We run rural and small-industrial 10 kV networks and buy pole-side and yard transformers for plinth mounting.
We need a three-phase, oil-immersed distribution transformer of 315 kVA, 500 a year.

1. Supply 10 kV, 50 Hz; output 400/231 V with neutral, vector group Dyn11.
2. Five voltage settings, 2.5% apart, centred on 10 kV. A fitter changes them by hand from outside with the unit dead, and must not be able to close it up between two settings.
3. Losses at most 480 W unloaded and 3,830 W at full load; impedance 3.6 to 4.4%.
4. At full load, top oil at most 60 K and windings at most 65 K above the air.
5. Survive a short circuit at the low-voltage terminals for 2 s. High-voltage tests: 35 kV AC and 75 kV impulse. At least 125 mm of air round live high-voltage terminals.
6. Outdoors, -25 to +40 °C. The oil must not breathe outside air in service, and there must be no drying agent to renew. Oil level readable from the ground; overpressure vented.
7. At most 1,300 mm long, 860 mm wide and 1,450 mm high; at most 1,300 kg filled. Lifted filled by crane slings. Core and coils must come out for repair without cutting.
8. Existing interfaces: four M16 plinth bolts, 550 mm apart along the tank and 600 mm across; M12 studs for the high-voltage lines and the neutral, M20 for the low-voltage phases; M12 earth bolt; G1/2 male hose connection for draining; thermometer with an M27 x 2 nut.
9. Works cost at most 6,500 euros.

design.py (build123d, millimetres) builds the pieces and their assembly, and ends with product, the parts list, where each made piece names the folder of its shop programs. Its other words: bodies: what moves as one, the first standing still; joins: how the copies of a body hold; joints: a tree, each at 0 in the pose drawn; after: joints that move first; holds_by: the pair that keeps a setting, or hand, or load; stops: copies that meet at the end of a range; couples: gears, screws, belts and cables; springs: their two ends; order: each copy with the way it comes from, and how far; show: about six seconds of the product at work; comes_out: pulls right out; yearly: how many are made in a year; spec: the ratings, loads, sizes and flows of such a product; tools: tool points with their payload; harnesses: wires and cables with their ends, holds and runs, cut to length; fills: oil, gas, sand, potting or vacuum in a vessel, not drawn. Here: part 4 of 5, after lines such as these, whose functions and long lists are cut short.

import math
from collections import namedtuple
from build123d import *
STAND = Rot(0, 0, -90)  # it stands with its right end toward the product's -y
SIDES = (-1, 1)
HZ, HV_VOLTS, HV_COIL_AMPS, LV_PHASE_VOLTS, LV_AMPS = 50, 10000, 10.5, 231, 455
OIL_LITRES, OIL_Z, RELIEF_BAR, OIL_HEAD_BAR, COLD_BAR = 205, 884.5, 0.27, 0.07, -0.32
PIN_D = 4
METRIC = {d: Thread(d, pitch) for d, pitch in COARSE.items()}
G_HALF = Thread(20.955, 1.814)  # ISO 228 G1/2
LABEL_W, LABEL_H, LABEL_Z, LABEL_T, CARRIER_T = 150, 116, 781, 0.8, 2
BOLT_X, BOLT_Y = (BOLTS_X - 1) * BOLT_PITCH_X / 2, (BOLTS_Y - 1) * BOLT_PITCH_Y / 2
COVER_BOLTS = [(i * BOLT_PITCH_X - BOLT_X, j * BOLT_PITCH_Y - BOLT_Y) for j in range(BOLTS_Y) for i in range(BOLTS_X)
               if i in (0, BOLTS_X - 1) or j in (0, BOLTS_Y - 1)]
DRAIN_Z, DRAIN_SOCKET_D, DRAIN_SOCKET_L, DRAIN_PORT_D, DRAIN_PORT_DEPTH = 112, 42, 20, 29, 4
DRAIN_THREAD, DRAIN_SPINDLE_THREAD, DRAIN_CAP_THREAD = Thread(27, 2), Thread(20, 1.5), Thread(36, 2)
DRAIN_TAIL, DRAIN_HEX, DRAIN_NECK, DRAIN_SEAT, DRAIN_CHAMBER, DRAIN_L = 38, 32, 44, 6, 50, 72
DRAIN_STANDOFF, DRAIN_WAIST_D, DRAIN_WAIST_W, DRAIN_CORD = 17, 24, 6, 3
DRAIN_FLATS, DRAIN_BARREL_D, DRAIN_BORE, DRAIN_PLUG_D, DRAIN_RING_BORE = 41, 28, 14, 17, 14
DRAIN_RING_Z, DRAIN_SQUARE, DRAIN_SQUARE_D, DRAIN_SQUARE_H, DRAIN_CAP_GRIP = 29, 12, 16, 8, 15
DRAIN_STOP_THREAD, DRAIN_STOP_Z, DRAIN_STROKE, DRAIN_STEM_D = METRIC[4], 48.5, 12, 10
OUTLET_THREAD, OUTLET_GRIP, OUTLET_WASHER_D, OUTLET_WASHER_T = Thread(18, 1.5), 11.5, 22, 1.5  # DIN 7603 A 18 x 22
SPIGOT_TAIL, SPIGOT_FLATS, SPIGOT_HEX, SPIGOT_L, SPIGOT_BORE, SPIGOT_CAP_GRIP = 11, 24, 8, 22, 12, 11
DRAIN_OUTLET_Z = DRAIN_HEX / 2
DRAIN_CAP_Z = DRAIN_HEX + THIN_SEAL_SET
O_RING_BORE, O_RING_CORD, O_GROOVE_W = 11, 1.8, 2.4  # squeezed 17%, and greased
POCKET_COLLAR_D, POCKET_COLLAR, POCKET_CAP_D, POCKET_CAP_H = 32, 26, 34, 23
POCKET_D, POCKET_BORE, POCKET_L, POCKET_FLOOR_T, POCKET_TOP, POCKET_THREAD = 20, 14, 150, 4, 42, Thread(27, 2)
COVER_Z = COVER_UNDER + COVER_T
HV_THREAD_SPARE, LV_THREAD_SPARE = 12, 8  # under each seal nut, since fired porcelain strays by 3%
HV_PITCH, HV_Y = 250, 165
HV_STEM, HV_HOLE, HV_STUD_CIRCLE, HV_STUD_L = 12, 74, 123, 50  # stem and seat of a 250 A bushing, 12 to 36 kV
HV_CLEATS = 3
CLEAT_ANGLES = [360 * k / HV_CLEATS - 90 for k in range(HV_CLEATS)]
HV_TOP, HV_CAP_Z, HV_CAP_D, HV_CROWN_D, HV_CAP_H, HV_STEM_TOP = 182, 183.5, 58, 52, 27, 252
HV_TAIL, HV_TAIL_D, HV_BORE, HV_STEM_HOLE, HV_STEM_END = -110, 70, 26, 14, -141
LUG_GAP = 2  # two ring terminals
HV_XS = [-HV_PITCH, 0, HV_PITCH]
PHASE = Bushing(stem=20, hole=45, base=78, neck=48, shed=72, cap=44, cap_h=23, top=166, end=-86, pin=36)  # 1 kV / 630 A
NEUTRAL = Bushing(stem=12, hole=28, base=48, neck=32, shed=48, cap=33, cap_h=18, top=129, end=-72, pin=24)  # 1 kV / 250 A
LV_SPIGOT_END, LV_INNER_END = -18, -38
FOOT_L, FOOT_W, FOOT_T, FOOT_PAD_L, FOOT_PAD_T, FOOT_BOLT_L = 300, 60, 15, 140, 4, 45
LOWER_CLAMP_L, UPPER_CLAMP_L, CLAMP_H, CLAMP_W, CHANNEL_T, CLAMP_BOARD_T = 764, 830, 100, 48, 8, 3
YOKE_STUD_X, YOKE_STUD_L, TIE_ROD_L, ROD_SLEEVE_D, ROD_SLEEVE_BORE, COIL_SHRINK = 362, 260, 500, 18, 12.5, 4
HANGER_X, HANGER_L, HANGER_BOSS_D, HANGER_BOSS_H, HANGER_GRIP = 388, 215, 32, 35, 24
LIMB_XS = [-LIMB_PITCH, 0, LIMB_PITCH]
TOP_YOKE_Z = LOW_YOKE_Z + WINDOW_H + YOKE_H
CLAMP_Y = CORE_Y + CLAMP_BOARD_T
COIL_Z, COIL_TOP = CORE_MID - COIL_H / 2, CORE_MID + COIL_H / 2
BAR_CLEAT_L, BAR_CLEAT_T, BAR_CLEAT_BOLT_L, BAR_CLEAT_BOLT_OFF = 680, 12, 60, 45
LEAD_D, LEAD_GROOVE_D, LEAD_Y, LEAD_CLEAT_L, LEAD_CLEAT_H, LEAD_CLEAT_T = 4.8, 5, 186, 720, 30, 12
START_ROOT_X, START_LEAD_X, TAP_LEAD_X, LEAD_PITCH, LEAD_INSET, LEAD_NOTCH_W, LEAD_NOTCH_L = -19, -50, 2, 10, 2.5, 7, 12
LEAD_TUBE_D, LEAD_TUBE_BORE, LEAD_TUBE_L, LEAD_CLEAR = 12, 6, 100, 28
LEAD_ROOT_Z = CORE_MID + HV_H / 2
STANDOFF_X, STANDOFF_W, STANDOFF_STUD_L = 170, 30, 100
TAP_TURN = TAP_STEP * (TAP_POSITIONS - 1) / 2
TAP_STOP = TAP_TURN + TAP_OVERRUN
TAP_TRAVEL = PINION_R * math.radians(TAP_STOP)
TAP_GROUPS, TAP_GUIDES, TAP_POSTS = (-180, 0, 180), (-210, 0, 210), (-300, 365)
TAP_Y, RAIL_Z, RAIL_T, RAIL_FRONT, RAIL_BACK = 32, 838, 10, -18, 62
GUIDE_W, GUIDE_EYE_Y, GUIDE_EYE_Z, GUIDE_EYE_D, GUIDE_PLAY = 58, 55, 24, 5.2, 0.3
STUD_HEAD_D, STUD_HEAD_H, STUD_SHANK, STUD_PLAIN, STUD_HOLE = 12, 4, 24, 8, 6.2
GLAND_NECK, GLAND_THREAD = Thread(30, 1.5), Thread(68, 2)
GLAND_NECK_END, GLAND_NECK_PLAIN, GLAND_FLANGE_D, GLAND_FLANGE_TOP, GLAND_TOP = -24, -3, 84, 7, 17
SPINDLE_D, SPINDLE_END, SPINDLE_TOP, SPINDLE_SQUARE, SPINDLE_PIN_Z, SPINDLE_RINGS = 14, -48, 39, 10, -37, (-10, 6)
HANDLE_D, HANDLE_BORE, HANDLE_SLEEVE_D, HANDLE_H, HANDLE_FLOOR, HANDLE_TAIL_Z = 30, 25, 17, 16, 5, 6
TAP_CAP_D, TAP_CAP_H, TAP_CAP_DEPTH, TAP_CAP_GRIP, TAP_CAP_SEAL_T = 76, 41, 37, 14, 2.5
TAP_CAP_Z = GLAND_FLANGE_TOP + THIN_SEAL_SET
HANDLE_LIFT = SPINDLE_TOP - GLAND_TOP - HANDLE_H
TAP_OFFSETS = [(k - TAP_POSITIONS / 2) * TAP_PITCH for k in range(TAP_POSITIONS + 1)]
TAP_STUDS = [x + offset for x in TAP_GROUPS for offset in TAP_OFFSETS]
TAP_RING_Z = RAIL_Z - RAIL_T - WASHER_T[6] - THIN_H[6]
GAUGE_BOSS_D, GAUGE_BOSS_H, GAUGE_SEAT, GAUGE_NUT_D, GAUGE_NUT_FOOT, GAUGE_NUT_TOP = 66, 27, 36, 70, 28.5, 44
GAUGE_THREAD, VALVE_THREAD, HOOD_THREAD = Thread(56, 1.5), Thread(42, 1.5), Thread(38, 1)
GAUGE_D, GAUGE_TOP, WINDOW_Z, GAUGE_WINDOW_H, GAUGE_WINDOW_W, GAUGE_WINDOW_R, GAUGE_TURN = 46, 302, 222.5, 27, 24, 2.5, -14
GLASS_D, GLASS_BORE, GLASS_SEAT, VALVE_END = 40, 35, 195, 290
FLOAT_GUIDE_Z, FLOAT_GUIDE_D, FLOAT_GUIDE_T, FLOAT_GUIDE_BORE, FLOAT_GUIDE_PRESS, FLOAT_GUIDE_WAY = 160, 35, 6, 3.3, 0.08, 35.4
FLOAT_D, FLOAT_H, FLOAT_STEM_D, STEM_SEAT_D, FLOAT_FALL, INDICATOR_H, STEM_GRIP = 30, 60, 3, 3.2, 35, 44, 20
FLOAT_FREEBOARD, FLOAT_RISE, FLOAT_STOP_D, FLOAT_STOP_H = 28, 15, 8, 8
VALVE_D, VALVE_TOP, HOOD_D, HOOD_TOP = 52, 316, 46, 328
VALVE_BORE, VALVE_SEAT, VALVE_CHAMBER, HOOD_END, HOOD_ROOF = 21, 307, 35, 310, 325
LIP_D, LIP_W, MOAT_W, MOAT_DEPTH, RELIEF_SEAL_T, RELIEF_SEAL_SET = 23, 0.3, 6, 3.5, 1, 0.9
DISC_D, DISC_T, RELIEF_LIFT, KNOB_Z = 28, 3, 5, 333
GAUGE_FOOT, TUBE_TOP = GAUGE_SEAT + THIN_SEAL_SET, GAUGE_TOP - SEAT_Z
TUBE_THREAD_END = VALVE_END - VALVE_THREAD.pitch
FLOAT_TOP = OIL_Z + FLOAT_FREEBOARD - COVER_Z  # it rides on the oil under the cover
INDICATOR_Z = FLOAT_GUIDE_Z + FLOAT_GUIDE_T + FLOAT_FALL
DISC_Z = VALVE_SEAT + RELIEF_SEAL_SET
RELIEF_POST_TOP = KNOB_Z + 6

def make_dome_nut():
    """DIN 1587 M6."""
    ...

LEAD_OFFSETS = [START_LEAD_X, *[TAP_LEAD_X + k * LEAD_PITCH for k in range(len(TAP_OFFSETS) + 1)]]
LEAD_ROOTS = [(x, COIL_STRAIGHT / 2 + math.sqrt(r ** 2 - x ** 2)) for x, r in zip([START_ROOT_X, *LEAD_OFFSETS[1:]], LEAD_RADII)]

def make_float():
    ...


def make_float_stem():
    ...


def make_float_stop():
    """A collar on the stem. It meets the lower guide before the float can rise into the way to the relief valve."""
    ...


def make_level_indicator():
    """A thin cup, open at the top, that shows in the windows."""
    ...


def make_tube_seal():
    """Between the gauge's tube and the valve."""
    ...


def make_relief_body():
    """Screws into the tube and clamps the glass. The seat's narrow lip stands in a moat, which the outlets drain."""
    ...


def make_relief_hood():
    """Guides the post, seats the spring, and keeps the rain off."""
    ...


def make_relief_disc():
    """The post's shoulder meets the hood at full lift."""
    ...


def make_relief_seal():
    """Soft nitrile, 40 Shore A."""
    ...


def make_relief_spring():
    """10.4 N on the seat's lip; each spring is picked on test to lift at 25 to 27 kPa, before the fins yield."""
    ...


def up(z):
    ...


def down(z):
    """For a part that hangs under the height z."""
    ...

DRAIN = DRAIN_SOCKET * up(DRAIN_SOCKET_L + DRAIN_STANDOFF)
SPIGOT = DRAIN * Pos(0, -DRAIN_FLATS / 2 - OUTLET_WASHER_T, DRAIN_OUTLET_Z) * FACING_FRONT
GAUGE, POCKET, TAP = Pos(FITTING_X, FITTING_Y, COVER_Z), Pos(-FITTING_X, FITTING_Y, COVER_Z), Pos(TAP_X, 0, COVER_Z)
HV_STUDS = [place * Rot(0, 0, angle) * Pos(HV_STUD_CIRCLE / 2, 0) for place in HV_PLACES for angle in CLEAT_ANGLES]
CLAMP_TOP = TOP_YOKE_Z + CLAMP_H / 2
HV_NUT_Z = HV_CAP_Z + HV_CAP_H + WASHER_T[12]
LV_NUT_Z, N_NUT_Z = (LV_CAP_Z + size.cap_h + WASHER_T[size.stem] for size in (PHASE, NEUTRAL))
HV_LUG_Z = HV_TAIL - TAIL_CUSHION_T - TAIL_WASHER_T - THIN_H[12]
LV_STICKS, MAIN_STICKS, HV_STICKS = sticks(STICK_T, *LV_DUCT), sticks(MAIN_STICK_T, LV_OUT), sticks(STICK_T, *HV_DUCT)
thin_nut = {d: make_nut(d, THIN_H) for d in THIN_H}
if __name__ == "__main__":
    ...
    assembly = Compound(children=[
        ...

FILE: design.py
        GAUGE * up(FLOAT_TOP - FLOAT_H) * make_float(),  # Float-1
        GAUGE * up(FLOAT_TOP - STEM_GRIP) * make_float_stem(),  # Float stem-1
        GAUGE * down(GAUGE_FOOT - FLOAT_RISE) * make_float_stop(),  # Float stop-1
        GAUGE * up(INDICATOR_Z) * make_level_indicator(),  # Level indicator-1
        GAUGE * up(TUBE_TOP) * make_tube_seal(),  # Tube seal-1
        GAUGE * make_relief_body(),  # Relief body-1
        GAUGE * up(DISC_Z - RELIEF_SEAL_T) * make_relief_seal(),  # Relief seal-1
        GAUGE * make_relief_disc(),  # Relief disc-1
        GAUGE * up(DISC_Z + DISC_T) * make_relief_spring(),  # Relief spring-1
        GAUGE * make_relief_hood(),  # Relief hood-1
        GAUGE * down(KNOB_Z) * thin_nut[6],  # Relief lock nut-1
        GAUGE * up(KNOB_Z) * make_dome_nut(),  # Relief knob-1
    ])
    assembly.locate(STAND)


# ======== The product

GREY, GLAZE, TIN, SILVER, PAPER, WOOD = "#e2e5e5 paint", "#45140f plastic", "tin", "silver", "#b98f55 plastic", "beech"
LAMINATE, YELLOW, GREEN, RED = "#a9a35c plastic", "#f0d23c paint", "#4da56a paint", "#e0454a paint"


def stood(x, y, z):
    """A point or a way of the tank, in the product's frame."""
    return [round(v, 3) + 0 for v in (STAND * Pos(x, y, z)).position]


ABOVE, BELOW = stood(0, 0, 1), stood(0, 0, -1)
FRONT, BACK, LEFT, RIGHT = stood(0, -1, 0), stood(0, 1, 0), stood(-1, 0, 0), stood(1, 0, 0)


def outward(angle, length=1):
    """A level move of the tank, at that angle from its x."""
    return [length * math.cos(math.radians(angle)), length * math.sin(math.radians(angle)), 0]


def made(material, finish, *names, **more):
    return {name: {"folder": name.lower().replace(" ", "_"), "material": material, "finish": finish, **more} for name in names}


def bought(standard, *names, **more):
    return {name: {"bought": standard, **more} for name in names}


def male(thread, start, end):
    return {"male": True, "d": thread.d, "pitch": thread.pitch, "from": [0, 0, start], "to": [0, 0, end]}


def female(thread, start, end):
    return {**male(thread, start, end), "male": False}


def copies(name, count, skip=0):
    return [f"{name}-{skip + k + 1}" for k in range(count)]


def put(names, way, travel):
    return {"put": [names] if isinstance(names, str) else names, "from": way, "travel": travel}


def lead_in(names, *path):
    return {"put": [names] if isinstance(names, str) else names, "path": [stood(*move) for move in path]}


def wound(names):
    return {"put": names, "in_place": "wound"}


def joined(kind, firsts, seconds):
    return [[first, second, kind] for first in firsts for second in seconds]


def paired(kind, firsts, seconds):
    """The first copies in equal shares to the second ones."""
    return [[first, seconds[k * len(seconds) // len(firsts)], kind] for k, first in enumerate(firsts)]


def point(place, z=0):
    return stood(*(place * up(z)).position)


BRASS, SPRUNG = {"material": "brass", "finish": TIN}, {"material": "spring steel", "finish": "zinc steel"}
OUTLET_PORT = {**female(OUTLET_THREAD, 0, 0), "from": [0, -DRAIN_FLATS / 2, DRAIN_OUTLET_Z], "to": [0, OUTLET_GRIP - DRAIN_FLATS / 2, DRAIN_OUTLET_Z]}
pieces = {
    **made("structural steel S355", GREY, "Pan", "Pan end", "Pan drain end", "Long stiffener", "Short stiffener"),
    **made("mild steel S235", GREY, "Base channel", "Gusset", "Long fin wall", "Short fin wall", "Rear fin wall", "Left fin wall",
           "Tank corner", "Long fin rod", "Short fin rod", "Rear fin rod", "Left fin rod",
           "Long top strip", "Short top strip", "Long rim", "Short rim", "Long stop bar", "Short stop bar", "Lifting lug",
           "Locating pin", "Plate carrier", "Earth boss", "Bonding boss",
           "Cover", "Cover lug", "Cover rib", "Hanger boss", "Tap post", "Pocket tube", "Pocket floor"),
    **made("cast steel", GREY, "Cover corner"),
    **made("stainless steel 304", GREY, "Phase inlay", "Neutral inlay"),
    **made("mild steel S235", GREY, "Drain socket", threads=[female(DRAIN_THREAD, 0, DRAIN_SOCKET_L)]),
    **made("mild steel S235", GREY, "Thermometer pocket", threads=[male(POCKET_THREAD, POCKET_COLLAR, POCKET_TOP)]),
    **made("mild steel S235", GREY, "Gauge boss", threads=[male(GAUGE_THREAD, GAUGE_BOSS_H, GAUGE_SEAT)]),
    **made("aluminium 6061-T6", GREY, "Pocket cap", threads=[female(POCKET_THREAD, 0, POCKET_TOP - POCKET_COLLAR + 1)]),
    **made("aluminium 6061-T6", GREY, "Drain cap", threads=[female(DRAIN_CAP_THREAD, 0, DRAIN_CAP_GRIP)]),
    **made("brass C360", "brass", "Drain body", threads=[male(DRAIN_THREAD, -DRAIN_TAIL, 0), male(DRAIN_CAP_THREAD, DRAIN_HEX, DRAIN_NECK),
                                                        female(DRAIN_SPINDLE_THREAD, DRAIN_CHAMBER, DRAIN_L), OUTLET_PORT]),
    **made("brass C360", "brass", "Drain spigot", threads=[male(OUTLET_THREAD, -SPIGOT_TAIL, 0), male(G_HALF, SPIGOT_HEX, SPIGOT_L)]),
    **made("brass C360", "brass", "Drain spindle", threads=[male(DRAIN_SPINDLE_THREAD, DRAIN_CHAMBER + 2, DRAIN_L + 1)]),
    **made("aluminium 5052-H32", "white paint", "Nameplate"),
    **made("aluminium 5052-H32", "black paint", "Earth tag"),
    **made("aluminium 5052-H32", YELLOW, "Yellow tag", folder="phase_tag"),
    **made("aluminium 5052-H32", GREEN, "Green tag", folder="phase_tag"),
    **made("aluminium 5052-H32", RED, "Red tag", folder="phase_tag"),
    **made("aluminium 5052-H32", "black paint", "Neutral tag", folder="small_tag"),
    **made("aluminium 5052-H32", YELLOW, "HV yellow tag", folder="small_tag"),
    **made("aluminium 5052-H32", GREEN, "HV green tag", folder="small_tag"),
    **made("aluminium 5052-H32", RED, "HV red tag", folder="small_tag"),
    **made("rubber NBR", "black rubber", "Cover gasket", "Drain cap seal", "HV seat seal", "HV stem seal", "LV seat seal",
           "Neutral seat seal", "LV packing", "Neutral packing", "Tap gland seal", "Gauge seal", "Glass seal", "Tube seal", "Relief seal",
           "LV stem seal", "Neutral stem seal", "Foot cushion"),
    **made("vulcanised fibre", "#cdb9ae plastic", "HV stop ring", "LV stop ring", "Neutral stop ring"),
    **made("foam", "black rubber", "Tap cap seal"),

    **made("porcelain", GLAZE, "HV insulator", "HV cap", "LV insulator", "LV inner insulator", "LV cap",
           "Neutral insulator", "Neutral inner insulator", "Neutral cap"),
    **made("brass C360", TIN, "HV stem", threads=[male(METRIC[12], HV_STEM_END, HV_TAIL), male(METRIC[12], HV_NUT_Z - HV_THREAD_SPARE, HV_STEM_TOP)]),
    **made("brass C360", "brass", "HV tail washer"),
    **made("copper ETP", TIN, "LV stem", threads=[male(METRIC[20], PHASE.end, LV_INNER_END), male(METRIC[20], LV_NUT_Z - LV_THREAD_SPARE, PHASE.top)]),
    **made("copper ETP", TIN, "Neutral stem", threads=[male(METRIC[12], NEUTRAL.end, LV_INNER_END), male(METRIC[12], N_NUT_Z - LV_THREAD_SPARE, NEUTRAL.top)]),
    **made("aluminium 6061-T6", "aluminium", "Bushing cleat"),

    **made("grain-oriented electrical steel", "#6d7278 paint", "Lower yoke", "Top yoke", "Outer limb", "Centre limb"),
    **made("mild steel S235", "#7a3526 paint", "Lower clamp", "Upper clamp", "Clamp lug", "Bar post", "Core foot"),
    **made("pressboard", PAPER, "Clamp liner", "Foot pad", "Phase barrier", "HV tail cushion"),
    **made("laminated pressboard", PAPER, "Duct stick", "Main gap stick", "Yoke pad"),
    **made("densified wood", WOOD, "Foot block", "Coil block", "Lead cleat", "Cleat standoff", "Bar cleat", "Bar spacer", "Limb wedge", "Limb packing"),
    **made("insulation winding", PAPER, "Coil former", "Main barrier", "LV end ring", "HV end ring", "HV lead ring", "Tie rod sleeve", "HV stem sleeve",
           "Lead tube"),
    **made("insulation winding", LAMINATE, "Limb band", "Coil band"),
    **made("copper winding", "copper", "LV winding", "HV winding"),
    **made("copper ETP", "copper", "Start bar", "Finish bar"),
    **made("copper ETP", TIN, "Left link", "Middle link", "Right link", "Star bar", "Earth strap", "Bonding strap"),
    **made("laminated busbar copper", TIN, "LV flexible", "Neutral flexible"),

    **made("G10 laminate", LAMINATE, "Tap rail", "Tap guide"),
    **made("phenolic laminate", "#6b3d1e plastic", "Tap pinion", "Tap slider"),
    **made("copper ETP", SILVER, "Tap bridge"),
    **made("brass C360", SILVER, "Tap stud", threads=[male(METRIC[6], -STUD_SHANK, -STUD_PLAIN)]),
    **made("brass C360", "brass", "Tap spindle"),
    **made("aluminium 6061-T6", "aluminium", "Tap gland",
           threads=[male(GLAND_NECK, GLAND_NECK_END, GLAND_NECK_PLAIN), male(GLAND_THREAD, GLAND_FLANGE_TOP, GLAND_TOP)]),
    **made("aluminium 6061-T6", "aluminium", "Tap cap", threads=[female(GLAND_THREAD, 0, TAP_CAP_GRIP)]),
    **made("aluminium 6061-T6", "aluminium", "Tap handle", "Float guide", "Float stem", "Float stop"),
    **made("aluminium 6061-T6", "aluminium", "Relief disc", threads=[male(METRIC[6], HOOD_TOP, RELIEF_POST_TOP)]),
    **made("spring steel", "steel", "Contact spring"),
    **made("stainless steel 304", "stainless steel", "Handle spring", "Relief spring"),

    **made("aluminium 6061-T6", GREY, "Gauge tube", threads=[female(VALVE_THREAD, TUBE_THREAD_END, TUBE_TOP)]),
    **made("aluminium 6061-T6", GREY, "Gauge nut", threads=[female(GAUGE_THREAD, GAUGE_NUT_FOOT, GAUGE_FOOT)]),
    **made("aluminium 6061-T6", "aluminium", "Relief body",
           threads=[male(VALVE_THREAD, VALVE_END, GAUGE_TOP), female(HOOD_THREAD, HOOD_END - 1, VALVE_TOP)]),
    **made("aluminium 6061-T6", "aluminium", "Relief hood", threads=[male(HOOD_THREAD, HOOD_END, VALVE_TOP)]),
    **made("borosilicate glass 3.3", "clear", "Sight glass"),
    **made("foam", "black plastic", "Float"),
    **made("PA6", "#35568f plastic", "Level indicator"),

    **bought("ISO4017 M10x40", "Cover bolt"),
    **bought("ISO4017 M10x60", "Bonding bolt"),
    **bought("ISO4017 M12x25", "Earth bolt"),
    **bought("ISO4017 M12x30", "Bar bolt"),
    **bought(f"ISO4017 M12x{FOOT_BOLT_L}", "Foot bolt"),
    **bought("ISO4017 M8x25", "Strap bolt", "Rail bolt"),
    **bought(f"ISO4017 M8x{BAR_CLEAT_BOLT_L}", "Bar cleat bolt"),
    **bought("ISO4762 M5x40", "Guide screw", material="PA6-GF30", finish="white plastic"),  # no loose metal stands between the live studs
    **bought("ISO7380 M6x12", "Handle screw"),  # set with thread locker, like the guide screws and the gland nut
    **bought("ISO7380 M4x8", "Drain stop screw"),
    **bought(f"ROD M12x{YOKE_STUD_L}", "Yoke stud"),
    **bought(f"ROD M12x{TIE_ROD_L}", "Tie rod"),
    **bought(f"ROD M16x{HANGER_L}", "Hanger rod"),
    **bought(f"weld stud ISO 13918 M10 x {HV_STUD_L}", "Cleat stud", material="mild steel S235", finish=GREY, grams=31,
             threads=[male(METRIC[10], 5, HV_STUD_L)]),
    **bought(f"weld stud ISO 13918 M8 x {STANDOFF_STUD_L}", "Standoff stud", material="mild steel S235", finish="steel", grams=39,
             threads=[male(METRIC[8], 5, STANDOFF_STUD_L)]),
    **bought("ISO4032 M8", "Strap nut", "Standoff nut"),
    **bought("ISO4032 M10", "Cover nut", "Cleat nut"),
    **bought("ISO4032 M12", "Bar nut"),
    **bought("ISO4032 M16", "Hanger nut"),
    **bought("ISO7040 M12", "Yoke nut", "Tie rod nut"),
    **bought("ISO4035 M30x1.5", "Gland nut"),
    **bought("ISO4035 M27x2", "Drain lock nut", material="brass", finish="brass"),
    **bought("ISO4035 M16", "Hanger lock nut"),
    **bought("ISO4035 M6", "Relief lock nut"),
    **bought("DIN1587 M6", "Relief knob"),
    **bought("ISO4032 M6", "Tap lead nut", **BRASS),
    **bought("ISO4032 M12", "HV lead nut", "Neutral link nut", **BRASS),
    **bought("ISO4032 M20", "LV link nut", **BRASS),
    **bought("ISO4035 M6", "Tap stud nut", **BRASS),
    **bought("ISO4035 M12", "HV thin nut", "Neutral thin nut", **BRASS),
    **bought("ISO4035 M20", "LV thin nut", **BRASS),
    **bought("ISO7089 M6", "Tap stud washer", **BRASS),
    **bought("ISO7089 M12", "HV washer", "Neutral washer", **BRASS),
    **bought("ISO7089 M20", "LV washer", **BRASS),
    **bought("ISO7089 M8", "Strap washer", "Standoff washer", "Bar cleat washer", "Rail washer"),
    **bought("ISO7089 M10", "Cover washer", "Cleat washer"),
    **bought("ISO7089 M12", "Earth washer", "Yoke washer", "Tie rod washer", "Foot washer", "Bar washer"),
    **bought("ISO7089 M16", "Hanger washer"),
    **bought("extra large washer ISO 7094 M6", "Handle washer", material="steel", finish="zinc steel", grams=5),
    **bought("conical washer DIN 6796 M12", "Bar conical washer", material="steel", finish="zinc steel", grams=12),
    **bought("spring lock washer DIN 7980 M6", "Tap lead washer", grams=0.6, **SPRUNG),
    **bought("spring lock washer DIN 7980 M8", "Strap lock washer", "Bar cleat lock washer", "Standoff lock washer", "Rail lock washer",
             grams=1.2, **SPRUNG),
    **bought("spring lock washer DIN 7980 M10", "Cover lock washer", "Cleat lock washer", grams=2.3, **SPRUNG),
    **bought("spring lock washer DIN 7980 M12", "HV lead washer", "Neutral lock washer", "Earth lock washer", "Foot lock washer", grams=2.7, **SPRUNG),
    **bought("spring lock washer DIN 7980 M16", "Hanger lock washer", grams=7, **SPRUNG),
    **bought("spring lock washer DIN 7980 M20", "LV lock washer", grams=14, **SPRUNG),
    **bought(f"spring pin ISO 8752 {PIN_D} x {PHASE.pin}", "HV stem pin", "LV stem pin", material="spring steel", finish="steel", grams=2.2),
    **bought(f"spring pin ISO 8752 {PIN_D} x {NEUTRAL.pin}", "Neutral stem pin", "Pinion pin", material="spring steel", finish="steel", grams=1.5),
    **bought(f"ORING {O_RING_BORE}x{O_RING_CORD}", "Spindle O-ring", material="rubber NBR"),
    **bought(f"ORING {DRAIN_RING_BORE}x{O_RING_CORD}", "Drain O-ring", material="rubber NBR"),
    **bought("sealing washer DIN 7603 A 18 x 22", "Outlet washer", material="copper", finish="copper", grams=1.6),
    **bought("blanking cap G1/2 with nitrile seal", "Spigot cap", material="brass", finish="brass", grams=27, threads=[female(G_HALF, 0, SPIGOT_CAP_GRIP)]),
    **bought(f"ORING {DRAIN_WAIST_D}x{DRAIN_CORD}", "Drain seal", material="rubber NBR"),
    **bought(f"RIVET 3x{CARRIER_T + LABEL_T}", "Nameplate rivet"),
}

# ---- Joins
long_walls, short_walls = ["Long fin wall-1", "Rear fin wall-1"], ["Left fin wall-1", "Short fin wall-1"]
rod_ways = {"Long fin rod": FRONT, "Rear fin rod": BACK, "Left fin rod": LEFT, "Short fin rod": RIGHT}
long_strips, short_strips = copies("Long top strip", 2), copies("Short top strip", 2)
long_rims, short_rims = copies("Long rim", 2), copies("Short rim", 2)
long_stiffeners, short_stiffeners = copies("Long stiffener", 2), copies("Short stiffener", 2)
pan_ends = ["Pan drain end-1", "Pan end-1"]
inlays = [*copies("Phase inlay", 2), "Neutral inlay-1"]
limbs = ["Outer limb-1", "Centre limb-1", "Outer limb-2"]
lv_windings, hv_windings = copies("LV winding", 3), copies("HV winding", 3)
tank_corners = copies("Tank corner", 4)  # front left, back left, back right, front right
hv_tags = ["HV yellow tag-1", "HV green tag-1", "HV red tag-1"]
hv_end_rings, hv_lead_rings = copies("HV end ring", 3), copies("HV lead ring", 3)
lv_sticks, main_sticks = copies("Duct stick", 3 * len(LV_STICKS)), copies("Main gap stick", 3 * len(MAIN_STICKS))
hv_sticks = copies("Duct stick", 3 * len(HV_STICKS), len(lv_sticks))
STUDS = len(HV_STUDS)

joins = [
    # MAG fillets; those of the tank's skin and of the cover's fittings are continuous and oil-tight
    *joined("weld", [*copies("Base channel", 2), *copies("Gusset", 4), *pan_ends, *long_walls, *copies("Locating pin", 4), "Earth boss-1"], ["Pan-1"]),
    *paired("weld", ["Gusset-1", "Gusset-3", "Gusset-2", "Gusset-4"], copies("Base channel", 2)),
    *joined("weld", long_stiffeners, ["Pan-1", *short_stiffeners]),
    *paired("weld", short_stiffeners, pan_ends),
    *paired("weld", short_walls, pan_ends),
    *paired("weld", tank_corners, short_walls),
    *paired("weld", tank_corners, long_walls + long_walls[::-1]),
    *paired("weld", tank_corners, pan_ends),
    *joined("weld", tank_corners, ["Pan-1"]),
    *paired("weld", tank_corners, short_strips),
    *paired("weld", tank_corners, long_strips + long_strips[::-1]),
    *paired("weld", [one for name in rod_ways for one in copies(name, 2)], long_walls + short_walls),
    *paired("weld", long_strips + short_strips, long_walls + short_walls),
    *joined("weld", short_strips, long_strips),
    *paired("weld", long_rims + short_rims, long_strips + short_strips),
    *joined("weld", short_rims, long_rims),
    *paired("weld", copies("Long stop bar", 4) + copies("Short stop bar", 4), long_rims + short_rims),  # on the side away from the gasket
    ["Bonding boss-1", "Short rim-1", "weld"],
    *paired("weld", copies("Lifting lug", 4), long_strips),
    *paired("weld", copies("Lifting lug", 4), long_rims),
    ["Plate carrier-1", "Long fin wall-1", "weld"],
    ["Drain socket-1", "Pan drain end-1", "weld"],
    *joined("weld", [*copies("Cover corner", 4), *copies("Cover lug", 2), *copies("Cover rib", 2), *copies("Hanger boss", 4),
                     *copies("Tap post", 2), *copies("Cleat stud", STUDS), "Thermometer pocket-1", "Pocket tube-1", "Gauge boss-1"], ["Cover-1"]),
    ["Pocket floor-1", "Pocket tube-1", "weld"],
    *joined("weld", inlays, ["Cover-1"]),  # butt welds from both sides, with austenitic wire
    *paired("weld", copies("Clamp lug", 4), copies("Upper clamp", 2)),
    *joined("weld", copies("Standoff stud", 2), ["Upper clamp-2"]),
    *joined("weld", copies("Bar post", 6), ["Upper clamp-1"]),
    # The star point is not soft-soldered but brazed by torch, before the top yoke and the cleats go on
    *joined("solder", copies("Finish bar", 3), ["Star bar-1"]),
    # The foil's ends are welded to their bars on the winding machine
    *paired("weld", copies("Start bar", 3), lv_windings),
    *paired("weld", copies("Finish bar", 3), lv_windings),
    # The epoxy dots of the layer paper bond each coil in the oven
    *paired("glue", copies("Coil former", 3), lv_windings),
    *paired("glue", copies("LV end ring", 6), lv_windings),
    *paired("glue", lv_sticks, lv_windings),
    *paired("glue", main_sticks, lv_windings),
    *paired("glue", main_sticks, copies("Main barrier", 3)),
    *paired("glue", copies("Main barrier", 3), hv_windings),
    *paired("glue", hv_end_rings + hv_lead_rings, 2 * hv_windings),
    *paired("glue", hv_end_rings + hv_lead_rings, 2 * copies("Main barrier", 3)),
    *paired("glue", hv_sticks, hv_windings),
    # Limbs and yokes are interleaved and held by the clamps; resin only seals their edges
    *joined("glue", limbs, ["Lower yoke-1", "Top yoke-1"]),
    # Wedges and packings hold by being driven in; glue only keeps them from working out
    *paired("glue", copies("Limb wedge", 6), copies("Limb band", 9)[2::3]),
    *paired("glue", copies("Limb packing", 6), copies("Limb band", 9)[2::3]),
    # The bands bond by their own resin; paper, board, blocks and cushions are glued on
    *paired("glue", copies("Limb band", 9), limbs),
    *paired("glue", copies("Coil band", 6), hv_windings),
    *paired("glue", copies("HV stem sleeve", 3), copies("HV stem", 3)),
    *joined("glue", copies("Lead tube", 3), ["Lead cleat-1"]),
    *paired("glue", copies("Coil block", 24), hv_end_rings + hv_lead_rings),
    *paired("glue", copies("Yoke pad", 4), ["HV end ring-2", "HV lead ring-2"]),
    *paired("glue", copies("Phase barrier", 2), copies("Yoke pad", 2)),
    *paired("glue", copies("Clamp liner", 4), copies("Lower clamp", 2) + copies("Upper clamp", 2)),
    *paired("glue", copies("Foot pad", 2), copies("Core foot", 2)),
    *joined("glue", copies("Foot cushion", 4), ["Pan-1"]),
    *paired("rests", copies("Tie rod sleeve", 4), copies("Lower clamp", 2)),
    *paired("press", copies("HV stem pin", 3) + copies("LV stem pin", 3), copies("HV stem", 3) + copies("LV stem", 3)),
    ["Neutral stem pin-1", "Neutral stem-1", "press"],
    ["Pinion pin-1", "Tap spindle-1", "press"],
    *joined("press", copies("Float guide", 2), ["Gauge tube-1"]),
    *joined("glue", ["Float-1", "Float stop-1", "Level indicator-1"], ["Float stem-1"]),
    ["Relief seal-1", "Relief disc-1", "glue"],
]

# ---- Order of assembly
tank_steps = [
    {"put": ["Pan-1"]},
    put("Pan drain end-1", LEFT, 30), put("Pan end-1", RIGHT, 30),
    put(copies("Base channel", 2), BELOW, 30), put(copies("Gusset", 4), BELOW, 100),
    put(copies("Locating pin", 4), ABOVE, 160), put("Earth boss-1", FRONT, 130), put("Drain socket-1", LEFT, 30),
    put(long_stiffeners, ABOVE, 60), put(short_stiffeners, ABOVE, 60),
    put(long_walls, ABOVE, 40), put(short_walls, ABOVE, 700), put(tank_corners, ABOVE, 700),
    *[put(copies(name, 2), way, 40) for name, way in rod_ways.items()],
    put(long_strips, ABOVE, 40), put(short_strips, ABOVE, 80), put(copies("Lifting lug", 4), ABOVE, 80),
    {"group": "left rim", "steps": [{"put": ["Short rim-1"]}, put("Bonding boss-1", BELOW, 20)]},
    put(long_rims, ABOVE, 30), put("@left rim", ABOVE, 40), put("Short rim-2", ABOVE, 30),
    put(copies("Long stop bar", 4), ABOVE, 30), put(copies("Short stop bar", 4), ABOVE, 30),
    put("Plate carrier-1", FRONT, 30),
]


def coil_steps(k):
    """The bars are welded to the foil first; the edge strips, the barrier and the high-voltage coil are wound on over them."""
    # The former is first on the mandrel, and bars and sticks are laid in as the coil grows, not pushed in afterwards
    n = k + 1

    def laid_in(names):
        return put(names[k * len(names) // 3:n * len(names) // 3], BELOW, 400)

    return [
        {"put": [f"LV winding-{n}"]},
        put(f"Finish bar-{n}", ABOVE, 380), put(f"Start bar-{n}", ABOVE, 560), put(f"Coil former-{n}", BELOW, 400),
        wound(copies("LV end ring", 2, 2 * k)), laid_in(lv_sticks), laid_in(main_sticks),
        wound([f"Main barrier-{n}"]), wound([f"HV end ring-{n}", f"HV lead ring-{n}"]), wound([f"HV winding-{n}"]),
        wound(copies("Coil band", 2, 2 * k)), laid_in(hv_sticks),
    ]


CLEAT_MOUNTS = (put(copies("Bar post", 6), FRONT, 60), put(copies("Standoff stud", 2), BACK, 60))


def clamp_steps(clamp, level):
    """Liners, channels, studs and nuts of the lower (0) or upper (1) yoke; the upper ones come down behind the bars."""
    steps = []
    for k, way in enumerate((ABOVE, ABOVE) if level else (FRONT, BACK)):
        mounts = [CLEAT_MOUNTS[k], put(copies("Clamp lug", 2, 2 * k), ABOVE, 20)] if level else []
        liner = put(f"Clamp liner-{2 * level + k + 1}", (BACK, FRONT)[k], 20)
        steps += [{"group": f"{clamp} {k + 1}", "steps": [{"put": [f"{clamp}-{k + 1}"]}, *mounts, liner]}, put(f"@{clamp} {k + 1}", way, 220)]
    steps.append(put(copies("Yoke stud", 2, 2 * level), FRONT, 340))
    for k, way in enumerate((FRONT, BACK)):
        steps += [put(copies(name, 2, 4 * level + 2 * k), way, 110) for name in ("Yoke washer", "Yoke nut")]
    return steps


def cleat_steps(name, k):
    """In under the lowest shed, then down over the stud."""
    return [lead_in(f"{name}-{HV_CLEATS * k + i + 1}", [0, 0, 32 if name == "Bushing cleat" else 18], outward(angle, 40), [0, 0, 200])
            for i, angle in enumerate(CLEAT_ANGLES)]


def stem_steps(kind, count, travel, *sleeves):
    """Each stem gets its pin and any sleeve, and goes up through its insulator."""
    return [step for n in range(1, count + 1) for step in (
        {"group": f"{kind} stem {n}", "steps": [{"put": [f"{kind} stem-{n}"]}, put(f"{kind} stem pin-{n}", RIGHT, 40),
                                                *[put(f"{name}-{n}", ABOVE, travel) for name in sleeves]]},
        put(f"@{kind} stem {n}", BELOW, travel))]


def layer(kind, name, count, k, way):
    return put(copies(f"{kind} {name}", count, k * count), way, 260)


def terminal_steps(kind, count):
    """All that stands over the seal nut."""
    return [layer(kind, name, count, k, ABOVE) for name, k in (("thin nut", 2), ("washer", 1), ("washer", 2), ("thin nut", 3))]


def lv_bushing_steps(kind, tags):
    count = len(tags)
    return [
        layer(kind, "seat seal", count, 0, ABOVE), put(copies(f"{kind} insulator", count), ABOVE, 280),
        layer(kind, "packing", count, 0, BELOW), layer(kind, "inner insulator", count, 0, BELOW), *stem_steps(kind, count, 320),
        layer(kind, "washer", count, 0, BELOW), layer(kind, "thin nut", count, 0, BELOW),
        *[layer(kind, name, count, 0, ABOVE) for name in ("stop ring", "stem seal", "cap")], layer(kind, "washer", count, 4, ABOVE),
        layer(kind, "thin nut", count, 1, ABOVE), put(tags, ABOVE, 200), *terminal_steps(kind, count),
        *[layer(kind, name, count, k, BELOW) for name, k in (("flexible", 0), ("washer", 3), ("lock washer", 0), ("link nut", 0))],
    ]


tap_rail_steps = [
    {"put": ["Tap rail-1"]},
    put(copies("Tap stud", 18), ABOVE, 40), put(copies("Tap stud washer", 18), BELOW, 30), put(copies("Tap stud nut", 18), BELOW, 30),
    put(copies("Tap bridge", 3), ABOVE, 20), put(copies("Contact spring", 3), ABOVE, 20), put("Tap slider-1", ABOVE, 40),
    put(copies("Tap guide", 3), ABOVE, 40), put(copies("Guide screw", 6), ABOVE, 50), put("Tap pinion-1", ABOVE, 60),
]

cover_steps = [
    {"put": ["Cover-1"]}, put(inlays, ABOVE, 20), put(copies("Cover corner", 4), ABOVE, 40),
    put([*copies("Cover lug", 2), "Gauge boss-1", *copies("Cleat stud", STUDS)], ABOVE, 30), put("Thermometer pocket-1", ABOVE, 80),
    {"group": "well", "steps": [{"put": ["Pocket tube-1"]}, put("Pocket floor-1", BELOW, 10)]}, put("@well", BELOW, 40),
    put([*copies("Hanger boss", 4), *copies("Tap post", 2)], BELOW, 130), put(copies("Cover rib", 2), BELOW, 130),
    put("Tap gland seal-1", ABOVE, 80), put("Tap gland-1", ABOVE, 100), put("Gland nut-1", BELOW, 130),
    {"group": "tap spindle", "steps": [{"put": ["Tap spindle-1"]}, put("Spindle O-ring-1", BELOW, 50), put("Spindle O-ring-2", ABOVE, 50)]},
    put("@tap spindle", ABOVE, 130),
    {"group": "tap rail", "steps": tap_rail_steps}, put("@tap rail", BELOW, 120),
    *[put(copies(name, 2), BELOW, 40) for name in ("Rail washer", "Rail lock washer", "Rail bolt")],
    lead_in("Pinion pin-1", [40, 0, 0], [0, 0, -20], [220, 0, 0]),
    *[put(f"{name}-1", ABOVE, 80) for name in ("Tap handle", "Handle spring", "Handle washer", "Handle screw")],
    layer("HV", "seat seal", 3, 0, ABOVE),
    *[step for k in range(3) for step in (
        put(f"HV insulator-{k + 1}", ABOVE, 160),
        *cleat_steps("Bushing cleat", k), *cleat_steps("Cleat washer", k), *cleat_steps("Cleat lock washer", k), *cleat_steps("Cleat nut", k))],
    *stem_steps("HV", 3, 420, "HV stem sleeve"),
    *[layer("HV", name, 3, 0, BELOW) for name in ("tail cushion", "tail washer", "thin nut")],
    *[layer("HV", name, 3, 0, ABOVE) for name in ("stop ring", "stem seal", "cap", "washer")],
    layer("HV", "thin nut", 3, 1, ABOVE), put(hv_tags, ABOVE, 60), *terminal_steps("HV", 3),
    *lv_bushing_steps("LV", ["Yellow tag-1", "Green tag-1", "Red tag-1"]),
    *lv_bushing_steps("Neutral", ["Neutral tag-1"]),
    *[put(copies(name, 4), BELOW, 200) for name in ("Hanger rod", "Hanger lock nut", "Hanger nut", "Hanger lock washer", "Hanger washer")],
]


def into_channel(name, skip, rise):
    """Two copies a side come in between a clamp's flanges, then along their rod."""
    return [lead_in(copies(name, 2, skip + 2 * k), [0, 0, rise], [0, side * 160, 0]) for k, side in enumerate(SIDES)]


def lap_steps(count, skip, *path):
    """Bolts go through the bars' laps from the front; washers and nuts come along the path."""
    return [put(copies("Bar washer", count, skip), FRONT, 110), put(copies("Bar bolt", count, skip), FRONT, 140),
            *[lead_in(copies(name, count, skip), *path) for name in ("Bar conical washer", "Bar nut")]]


# The core is stacked and its top yoke laid in sheet by sheet, not as whole packs
active_steps = [
    {"put": ["Lower yoke-1"]},
    put(limbs, ABOVE, 150), *clamp_steps("Lower clamp", 0), wound(copies("Limb band", 9)),
    put(copies("Foot block", 4), BELOW, 40), put(copies("Foot pad", 2), BELOW, 30), put(copies("Core foot", 2), BELOW, 30),
    *into_channel("Foot washer", 0, 5), *into_channel("Foot lock washer", 0, 5), *into_channel("Foot bolt", 0, 50),
    put(copies("Coil block", 12), ABOVE, 600), put(copies("Yoke pad", 2), ABOVE, 600),
    *[step for k in range(3) for step in ({"group": f"coil {k + 1}", "steps": coil_steps(k)}, put(f"@coil {k + 1}", ABOVE, 560))],
    put("Star bar-1", FRONT, 30), put(copies("Limb packing", 6), ABOVE, 620), put(copies("Limb wedge", 6), ABOVE, 620),
    put(copies("Phase barrier", 2), ABOVE, 560), put(copies("Tie rod", 4), ABOVE, 640), put(copies("Tie rod sleeve", 4), ABOVE, 600),
    put(copies("Coil block", 12, 12), ABOVE, 180), put(copies("Yoke pad", 2, 2), ABOVE, 180),
    put("Top yoke-1", ABOVE, 160), *clamp_steps("Upper clamp", 1),
    *into_channel("Tie rod washer", 0, -30), *into_channel("Tie rod nut", 0, -30),
    *into_channel("Tie rod washer", 4, 30), *into_channel("Tie rod nut", 4, 30),
    put("Earth strap-1", ABOVE, 60), put("Strap washer-1", ABOVE, 40), put("Strap bolt-1", ABOVE, 60),
    *[lead_in(name, [0, 0, -25], [0, -80, 0]) for name in ("Strap lock washer-1", "Strap nut-1")],
    put(copies("Cleat standoff", 2), BACK, 110), put("Lead cleat-1", BACK, 50), put(copies("Lead tube", 3), BACK, 50),
    put("Bar cleat-2", ABOVE, 180), put("Bar spacer-1", ABOVE, 180), put("Bar cleat-1", FRONT, 50),
    *[put(copies(name, 6), FRONT, 80) for name in ("Bar cleat washer", "Bar cleat lock washer", "Bar cleat bolt")],
    put(["Left link-1", "Middle link-1", "Right link-1"], FRONT, 90), *lap_steps(3, 0, [0, 80, 0], [0, 0, 160]),
    {"group": "cover", "steps": cover_steps}, put("@cover", ABOVE, 200),
    *[lead_in(copies(name, 4, 4)[k::2], [0, 0, -34], [side * 140, 0, 0])
      for name in ("Hanger washer", "Hanger lock washer", "Hanger nut") for k, side in enumerate(SIDES)],
    *lap_steps(3, 3, [0, 80, 0], [800, 0, 0]), *lap_steps(1, 6, [0, 30, 0], [0, 0, 40], [0, 80, 0], [-400, 0, 0]),
    put("Lead cleat-2", BACK, 110), *[put(copies(name, 2), BACK, 100) for name in ("Standoff washer", "Standoff lock washer", "Standoff nut")],
    *[lead_in(copies(name, 18), [0, 0, -12], [0, 260, 0]) for name in ("Tap lead washer", "Tap lead nut")],
    *[lead_in(copies(name, 3), [0, 0, -20], [0, 140, 0]) for name in ("HV lead washer", "HV lead nut")],
]

gauge_steps = [
    {"put": ["Gauge tube-1"]},
    put("Gauge nut-1", ABOVE, 290), put("Float guide-1", ABOVE, 160), put("Float guide-2", BELOW, 30),
    {"group": "float", "steps": [{"put": ["Float-1"]}, put("Float stem-1", ABOVE, 30), put("Float stop-1", ABOVE, 210)]}, put("@float", BELOW, 200),
    *[put(name, ABOVE, 130) for name in ("Level indicator-1", "Glass seal-1", "Sight glass-1", "Glass seal-2", "Tube seal-1", "Relief body-1")],
    {"group": "relief disc", "steps": [{"put": ["Relief disc-1"]}, put("Relief seal-1", BELOW, 10)]},
    *[put(name, ABOVE, 50) for name in ("@relief disc", "Relief spring-1", "Relief hood-1", "Relief lock nut-1", "Relief knob-1")],
]

drain_steps = [
    {"put": ["Drain body-1"]},
    {"group": "drain spindle", "steps": [{"put": ["Drain spindle-1"]}, put("Drain O-ring-1", RIGHT, 30)]}, put("@drain spindle", LEFT, 100),
    put("Drain stop screw-1", ABOVE, 30), put("Drain lock nut-1", RIGHT, 50), put("Drain seal-1", RIGHT, 30),
]

BOLTS = len(COVER_BOLTS)
# The active part is dried, and its hanger nuts are set to the tank's measured depth, before it goes in. The tank is filled in a vacuum chamber
# with oil that is then saturated with dry nitrogen, and let down to its level through the drain while nitrogen follows at the gauge's boss.
# The gauge goes on at 45 C. None is a step here
order = [
    *tank_steps,
    {"group": "drain valve", "steps": drain_steps}, put("@drain valve", LEFT, 130), put("Drain cap seal-1", LEFT, 100), put("Drain cap-1", LEFT, 100),
    *[put(name, FRONT, 330) for name in ("Outlet washer-1", "Drain spigot-1", "Spigot cap-1")],
    *[put(name, FRONT, 130) for name in ("Earth tag-1", "Earth washer-1", "Earth washer-2", "Earth lock washer-1", "Earth bolt-1")],
    put(copies("Foot cushion", 4), ABOVE, 900), put("Cover gasket-1", ABOVE, 20),
    {"group": "active part", "steps": active_steps}, put("@active part", ABOVE, 900),
    put("Bonding strap-1", LEFT, 190),
    put(copies("Cover washer", BOLTS), ABOVE, 260), put([*copies("Cover bolt", BOLTS - 1), "Bonding bolt-1"], ABOVE, 300),
    *[lead_in([f"{name}-{skip + k + 1}" for k, (x, y) in enumerate(COVER_BOLTS) if (y == sy * BOLT_Y if sy else x == sx * BOLT_X and abs(y) < BOLT_Y)],
              [0, 0, -24], [sx * 120, sy * 120, 0])
      for name, skip in (("Cover washer", BOLTS), ("Cover lock washer", 0), ("Cover nut", 0)) for sx, sy in ((0, -1), (0, 1), (-1, 0), (1, 0))],
    put("Gauge seal-1", ABOVE, 230), {"group": "gauge", "steps": gauge_steps}, put("@gauge", ABOVE, 240),
    put("Tap cap seal-1", ABOVE, 360), put(["Tap cap-1", "Pocket cap-1"], ABOVE, 360),
    put("Nameplate-1", FRONT, 30), put(copies("Nameplate rivet", 4), FRONT, 30),
]

# ---- Supply: three 10 kV lines of 18.2 A, fused on site, on the HV stems; 400 V, 455 A leave by bars and LV stems. There is no auxiliary circuit.
# High-voltage leads: 6 mm2, 10.5 A each, bent by hand and held in the cleat.
# Each coil's start goes to its own bushing and its finish to the next phase's (Dyn11); its six taps go to the switch.
# A start lead has nearly the whole line voltage against its taps: it is sleeved with crepe paper from end to end, and led apart from them.
RISE_LENGTHS = (141, 106, 106, 107, 108, 110, 112, 116)  # from the coil to the cleat
START_LENGTHS, FINISH_LENGTHS = (156, 146, 145), (272, 256, 292)  # from the cleat on, by phase
TAP_LENGTHS = ((239, 239, 240, 241, 244, 246), (250, 244, 240, 236, 232, 229), (294, 287, 280, 273, 267, 260))
EYE_LENGTH = 268  # from the middle guide to the first bushing
CROSSING_Z = CLAMP_TOP + LEAD_CLEAR


def hv_lead(name, net, phase, slot, terminal, way, holds, holder="Lead cleat-2", **cover):
    x, (root_x, y) = LIMB_XS[phase] + LEAD_OFFSETS[slot], LEAD_ROOTS[slot]
    root = {"on": hv_windings[phase], "by": "lead", "at": stood(LIMB_XS[phase] + root_x, y, LEAD_ROOT_Z), "out": ABOVE}
    rise = [RISE_LENGTHS[slot], stood(LIMB_XS[phase] + root_x, y, COIL_TOP + 6), stood(x, LEAD_Y, COIL_TOP + (26 if slot else 12))]
    return {
        "name": name, "after": "Bar nut-7", "ends": {"coil": root, "end": terminal},
        "holds": {"cleat": {"by": holder, "after": "Lead cleat-2", "at": stood(x, LEAD_Y, TOP_YOKE_Z), "along": ABOVE}, **holds},
        "runs": [{"via": ["coil", *rise, "cleat", *way, "end"], "dressed": True, **cover}],
        "wires": [[net, "coil.1", "end.1", "6 mm2 brown", HV_COIL_AMPS]],  # its cover is crepe paper, not plastic
    }


def past_stem(phase, k):
    """The x at which a coil's taps and finish pass its own bushing's stem, and their way there from the cleat."""
    x = HV_XS[phase] + LEAD_CLEAR + k * LEAD_PITCH
    return x, [stood(LIMB_XS[phase] + LEAD_OFFSETS[k + 1], LEAD_Y, TOP_YOKE_Z + LEAD_CLEAT_H - 6), stood(x, LEAD_Y, CROSSING_Z)]


def tap_lead(phase, k):
    stud, tap = len(TAP_OFFSETS) * phase + k, f"{'ABC'[phase]}{k + 2}"
    (x, way), stud_x = past_stem(phase, k), TAP_STUDS[stud]
    terminal = {"on": f"Tap stud-{stud + 1}", "by": "ring M6", "at": stood(stud_x, TAP_Y, TAP_RING_Z), "out": BACK, "row": BELOW}
    way += [stood(x, CLAMP_Y + CLAMP_W + 2, CROSSING_Z), stood(stud_x, TAP_Y + 28, TAP_RING_Z - 3)]
    return hv_lead(f"Tap {tap}", tap, phase, k + 1, terminal, [TAP_LENGTHS[phase][k], *way], {})


def stem_terminal(bushing, z, angle):
    """A ring on a bushing's stem, its wire leaving past a flat of the nut."""
    return {"on": f"HV stem-{bushing + 1}", "by": "ring M12", "at": stood(HV_XS[bushing], HV_Y, z), "out": stood(*outward(angle)), "row": BELOW}


def start_lead(phase):
    """It is threaded through its tube, then gets its ring."""
    x, z = LIMB_XS[phase] + START_LEAD_X, COVER_Z + HV_LUG_Z
    terminal = {**stem_terminal(phase, z, 150), "fitted_in_place": True}
    way = [START_LENGTHS[phase], stood(x, LEAD_Y, CLAMP_TOP + 10), stood(HV_XS[phase] - 45, LEAD_Y, z - 10)]
    return hv_lead(f"Start {'ABC'[phase]}", "ABC"[phase], phase, 0, terminal, way, {}, f"Lead tube-{phase + 1}", cover="white sleeve")


def finish_lead(phase):
    bushing, z, (x, way) = (phase + 1) % 3, COVER_Z + HV_LUG_Z - LUG_GAP / 2, past_stem(phase, len(TAP_OFFSETS))
    way, holds = [FINISH_LENGTHS[phase], *way], {}
    if bushing:
        terminal = stem_terminal(bushing, z, 210)
        way += [stood(HV_XS[bushing] - 60, HV_Y - 30, z - 10)]
    else:
        # The long side of the delta is threaded back through the arms of the switch's guides, then gets its ring
        y, eye_z = TAP_Y + GUIDE_EYE_Y, RAIL_Z + GUIDE_EYE_Z
        terminal = {**stem_terminal(bushing, z, 330), "fitted_in_place": True}
        holds = {f"eye {k + 1}": {"by": f"Tap guide-{k + 1}", "at": stood(guide_x, y, eye_z), "along": LEFT}
                 for k, guide_x in enumerate(TAP_GUIDES) if k}
        way += [stood(x, LEAD_Y, TAP_RING_Z), stood(x - 60, y, eye_z), "eye 3", TAP_GUIDES[2] - TAP_GUIDES[1], "eye 2", EYE_LENGTH,
                stood(HV_XS[bushing] + 110, y, eye_z)]
    return hv_lead(f"Finish {'ABC'[phase]}", "ABC"[bushing], phase, -1, terminal, way, holds)


TAP_CAP_OFF, DRAIN_CAP_OFF, SPIGOT_CAP_OFF, POCKET_CAP_OFF = 30 * 360, 40 * 360, 15 * 360, 10 * 360
DRAIN_UNCAPPED = {"drain cap": DRAIN_CAP_OFF, "spigot cap": SPIGOT_CAP_OFF}
DRAIN_OPEN = 360 * DRAIN_STROKE / DRAIN_SPINDLE_THREAD.pitch
LIFT_NEWTONS, LUG_NEWTONS = 5700, 3900  # the filled unit on two of the tank's four lugs; the cover and active part on both of the cover's

product = {
    "name": "Three-phase oil-immersed distribution transformer, 315 kVA, 10/0.4 kV",
    "yearly": 500,
    "pieces": pieces,
    "bodies": {
        "tank": ["Pan-1"],
        "tap cap": ["Tap cap-1"],
        "tap spindle": ["Tap spindle-1", "Tap pinion-1", "Pinion pin-1", *copies("Spindle O-ring", 2), "Handle washer-1", "Handle screw-1", "Handle spring-1"],
        "tap handle": ["Tap handle-1"],
        "tap slider": ["Tap slider-1", *copies("Tap bridge", 3), *copies("Contact spring", 3)],
        "float": ["Float-1", "Float stem-1", "Float stop-1", "Level indicator-1"],
        "relief disc": ["Relief disc-1", "Relief seal-1", "Relief lock nut-1", "Relief knob-1"],
        "drain cap": ["Drain cap-1"],
        "spigot cap": ["Spigot cap-1"],
        "drain spindle": ["Drain spindle-1", "Drain O-ring-1"],
        "pocket cap": ["Pocket cap-1"],
    },
    "joins": joins,
    "joints": [
        {"name": "tap cap", "type": "screw", "on": "tank", "moves": "tap cap", "at": point(TAP, TAP_CAP_Z), "axis": ABOVE,
         "pitch": GLAND_THREAD.pitch, "range": [0, TAP_CAP_OFF], "comes_out": True},
        {"name": "tap", "type": "hinge", "on": "tank", "moves": "tap spindle", "at": point(TAP), "axis": ABOVE, "range": [-TAP_STOP, TAP_STOP],
         "after": {"tap cap": TAP_CAP_OFF, "handle lift": HANDLE_LIFT}, "holds_by": ["Tap handle-1", "Tap gland-1"]},
        {"name": "handle lift", "type": "slide", "on": "tap spindle", "moves": "tap handle", "at": point(TAP, GLAND_TOP), "axis": ABOVE,
         "range": [0, HANDLE_LIFT], "after": {"tap cap": TAP_CAP_OFF}},
        {"name": "tap slider", "type": "slide", "on": "tank", "moves": "tap slider", "at": stood(0, TAP_Y, RAIL_Z), "axis": RIGHT,
         "range": [-TAP_TRAVEL, TAP_TRAVEL]},
        {"name": "float", "type": "slide", "on": "tank", "moves": "float", "at": point(GAUGE, FLOAT_GUIDE_Z), "axis": ABOVE,
         "range": [-FLOAT_FALL, FLOAT_RISE], "holds_by": "load"},  # the oil carries it
        {"name": "relief", "type": "slide", "on": "tank", "moves": "relief disc", "at": point(GAUGE, HOOD_ROOF), "axis": ABOVE,
         "range": [0, RELIEF_LIFT]},
        {"name": "drain cap", "type": "screw", "on": "tank", "moves": "drain cap", "at": point(DRAIN, DRAIN_CAP_Z), "axis": LEFT,
         "pitch": DRAIN_CAP_THREAD.pitch, "range": [0, DRAIN_CAP_OFF], "comes_out": True},
        {"name": "spigot cap", "type": "screw", "on": "tank", "moves": "spigot cap", "at": point(SPIGOT, SPIGOT_L - SPIGOT_CAP_GRIP), "axis": FRONT,
         "pitch": G_HALF.pitch, "range": [0, SPIGOT_CAP_OFF], "comes_out": True},
        {"name": "drain", "type": "screw", "on": "tank", "moves": "drain spindle", "at": point(DRAIN, DRAIN_L), "axis": LEFT,
         "pitch": DRAIN_SPINDLE_THREAD.pitch, "range": [0, DRAIN_OPEN], "after": {"drain cap": DRAIN_CAP_OFF}},
        {"name": "pocket cap", "type": "screw", "on": "tank", "moves": "pocket cap", "at": point(POCKET, POCKET_COLLAR), "axis": ABOVE,
         "pitch": POCKET_THREAD.pitch, "range": [0, POCKET_CAP_OFF], "comes_out": True},
    ],
    "couples": [{"follows": "tap slider", "drive": "tap", "ratio": -TAP_TRAVEL / TAP_STOP, "between": ["Tap slider-1", "Tap pinion-1"]}],
    "stops": [
        {"joint": "tap", "at": TAP_STOP, "between": ["Tap slider-1", "Tap post-1"]},
        {"joint": "tap", "at": -TAP_STOP, "between": ["Tap slider-1", "Tap post-2"]},
        {"joint": "handle lift", "at": 0, "between": ["Tap handle-1", "Tap gland-1"]},
        {"joint": "handle lift", "at": HANDLE_LIFT, "between": ["Tap handle-1", "Handle washer-1"]},
        {"joint": "float", "at": -FLOAT_FALL, "between": ["Level indicator-1", "Float guide-1"]},
        {"joint": "float", "at": FLOAT_RISE, "between": ["Float stop-1", "Float guide-2"]},
        {"joint": "relief", "at": 0, "between": ["Relief seal-1", "Relief body-1"]},
        {"joint": "relief", "at": RELIEF_LIFT, "between": ["Relief disc-1", "Relief hood-1"]},
        {"joint": "drain", "at": 0, "between": ["Drain spindle-1", "Drain body-1"]},
        {"joint": "drain", "at": DRAIN_OPEN, "between": ["Drain spindle-1", "Drain stop screw-1"]},
    ],
    "springs": [
        {"copy": "Handle spring-1", "from": ["tap handle", point(TAP, GLAND_TOP + HANDLE_FLOOR)], "to": ["tap spindle", point(TAP, SPINDLE_TOP)]},
        {"copy": "Relief spring-1", "from": ["relief disc", point(GAUGE, DISC_Z + DISC_T)], "to": ["tank", point(GAUGE, HOOD_ROOF)]},
    ],
    "fills": [{"in": "Pan-1", "of": "mineral oil", "litres": OIL_LITRES}],
    "harnesses": [lead for phase in range(3) for lead in (
        start_lead(phase), *[tap_lead(phase, k) for k in range(len(TAP_OFFSETS))], finish_lead(phase))],
    "order": order,
    "show": [
        {"move": {"tap cap": TAP_CAP_OFF, **DRAIN_UNCAPPED, "pocket cap": POCKET_CAP_OFF}, "seconds": 1},
        {"move": {"handle lift": HANDLE_LIFT}, "seconds": 0.4},
        {"move": {"tap": TAP_TURN, "drain": DRAIN_OPEN, "float": -FLOAT_FALL}, "seconds": 1},
        {"move": {"tap": -TAP_TURN, "drain": 0, "float": 0, "relief": RELIEF_LIFT}, "seconds": 1.5},
        {"move": {"tap": 0, "relief": 0}, "seconds": 1},
        {"move": {"handle lift": 0}, "seconds": 0.4},
        {"move": {"tap cap": 0, "drain cap": 0, "spigot cap": 0, "pocket cap": 0}, "seconds": 1},
    ],
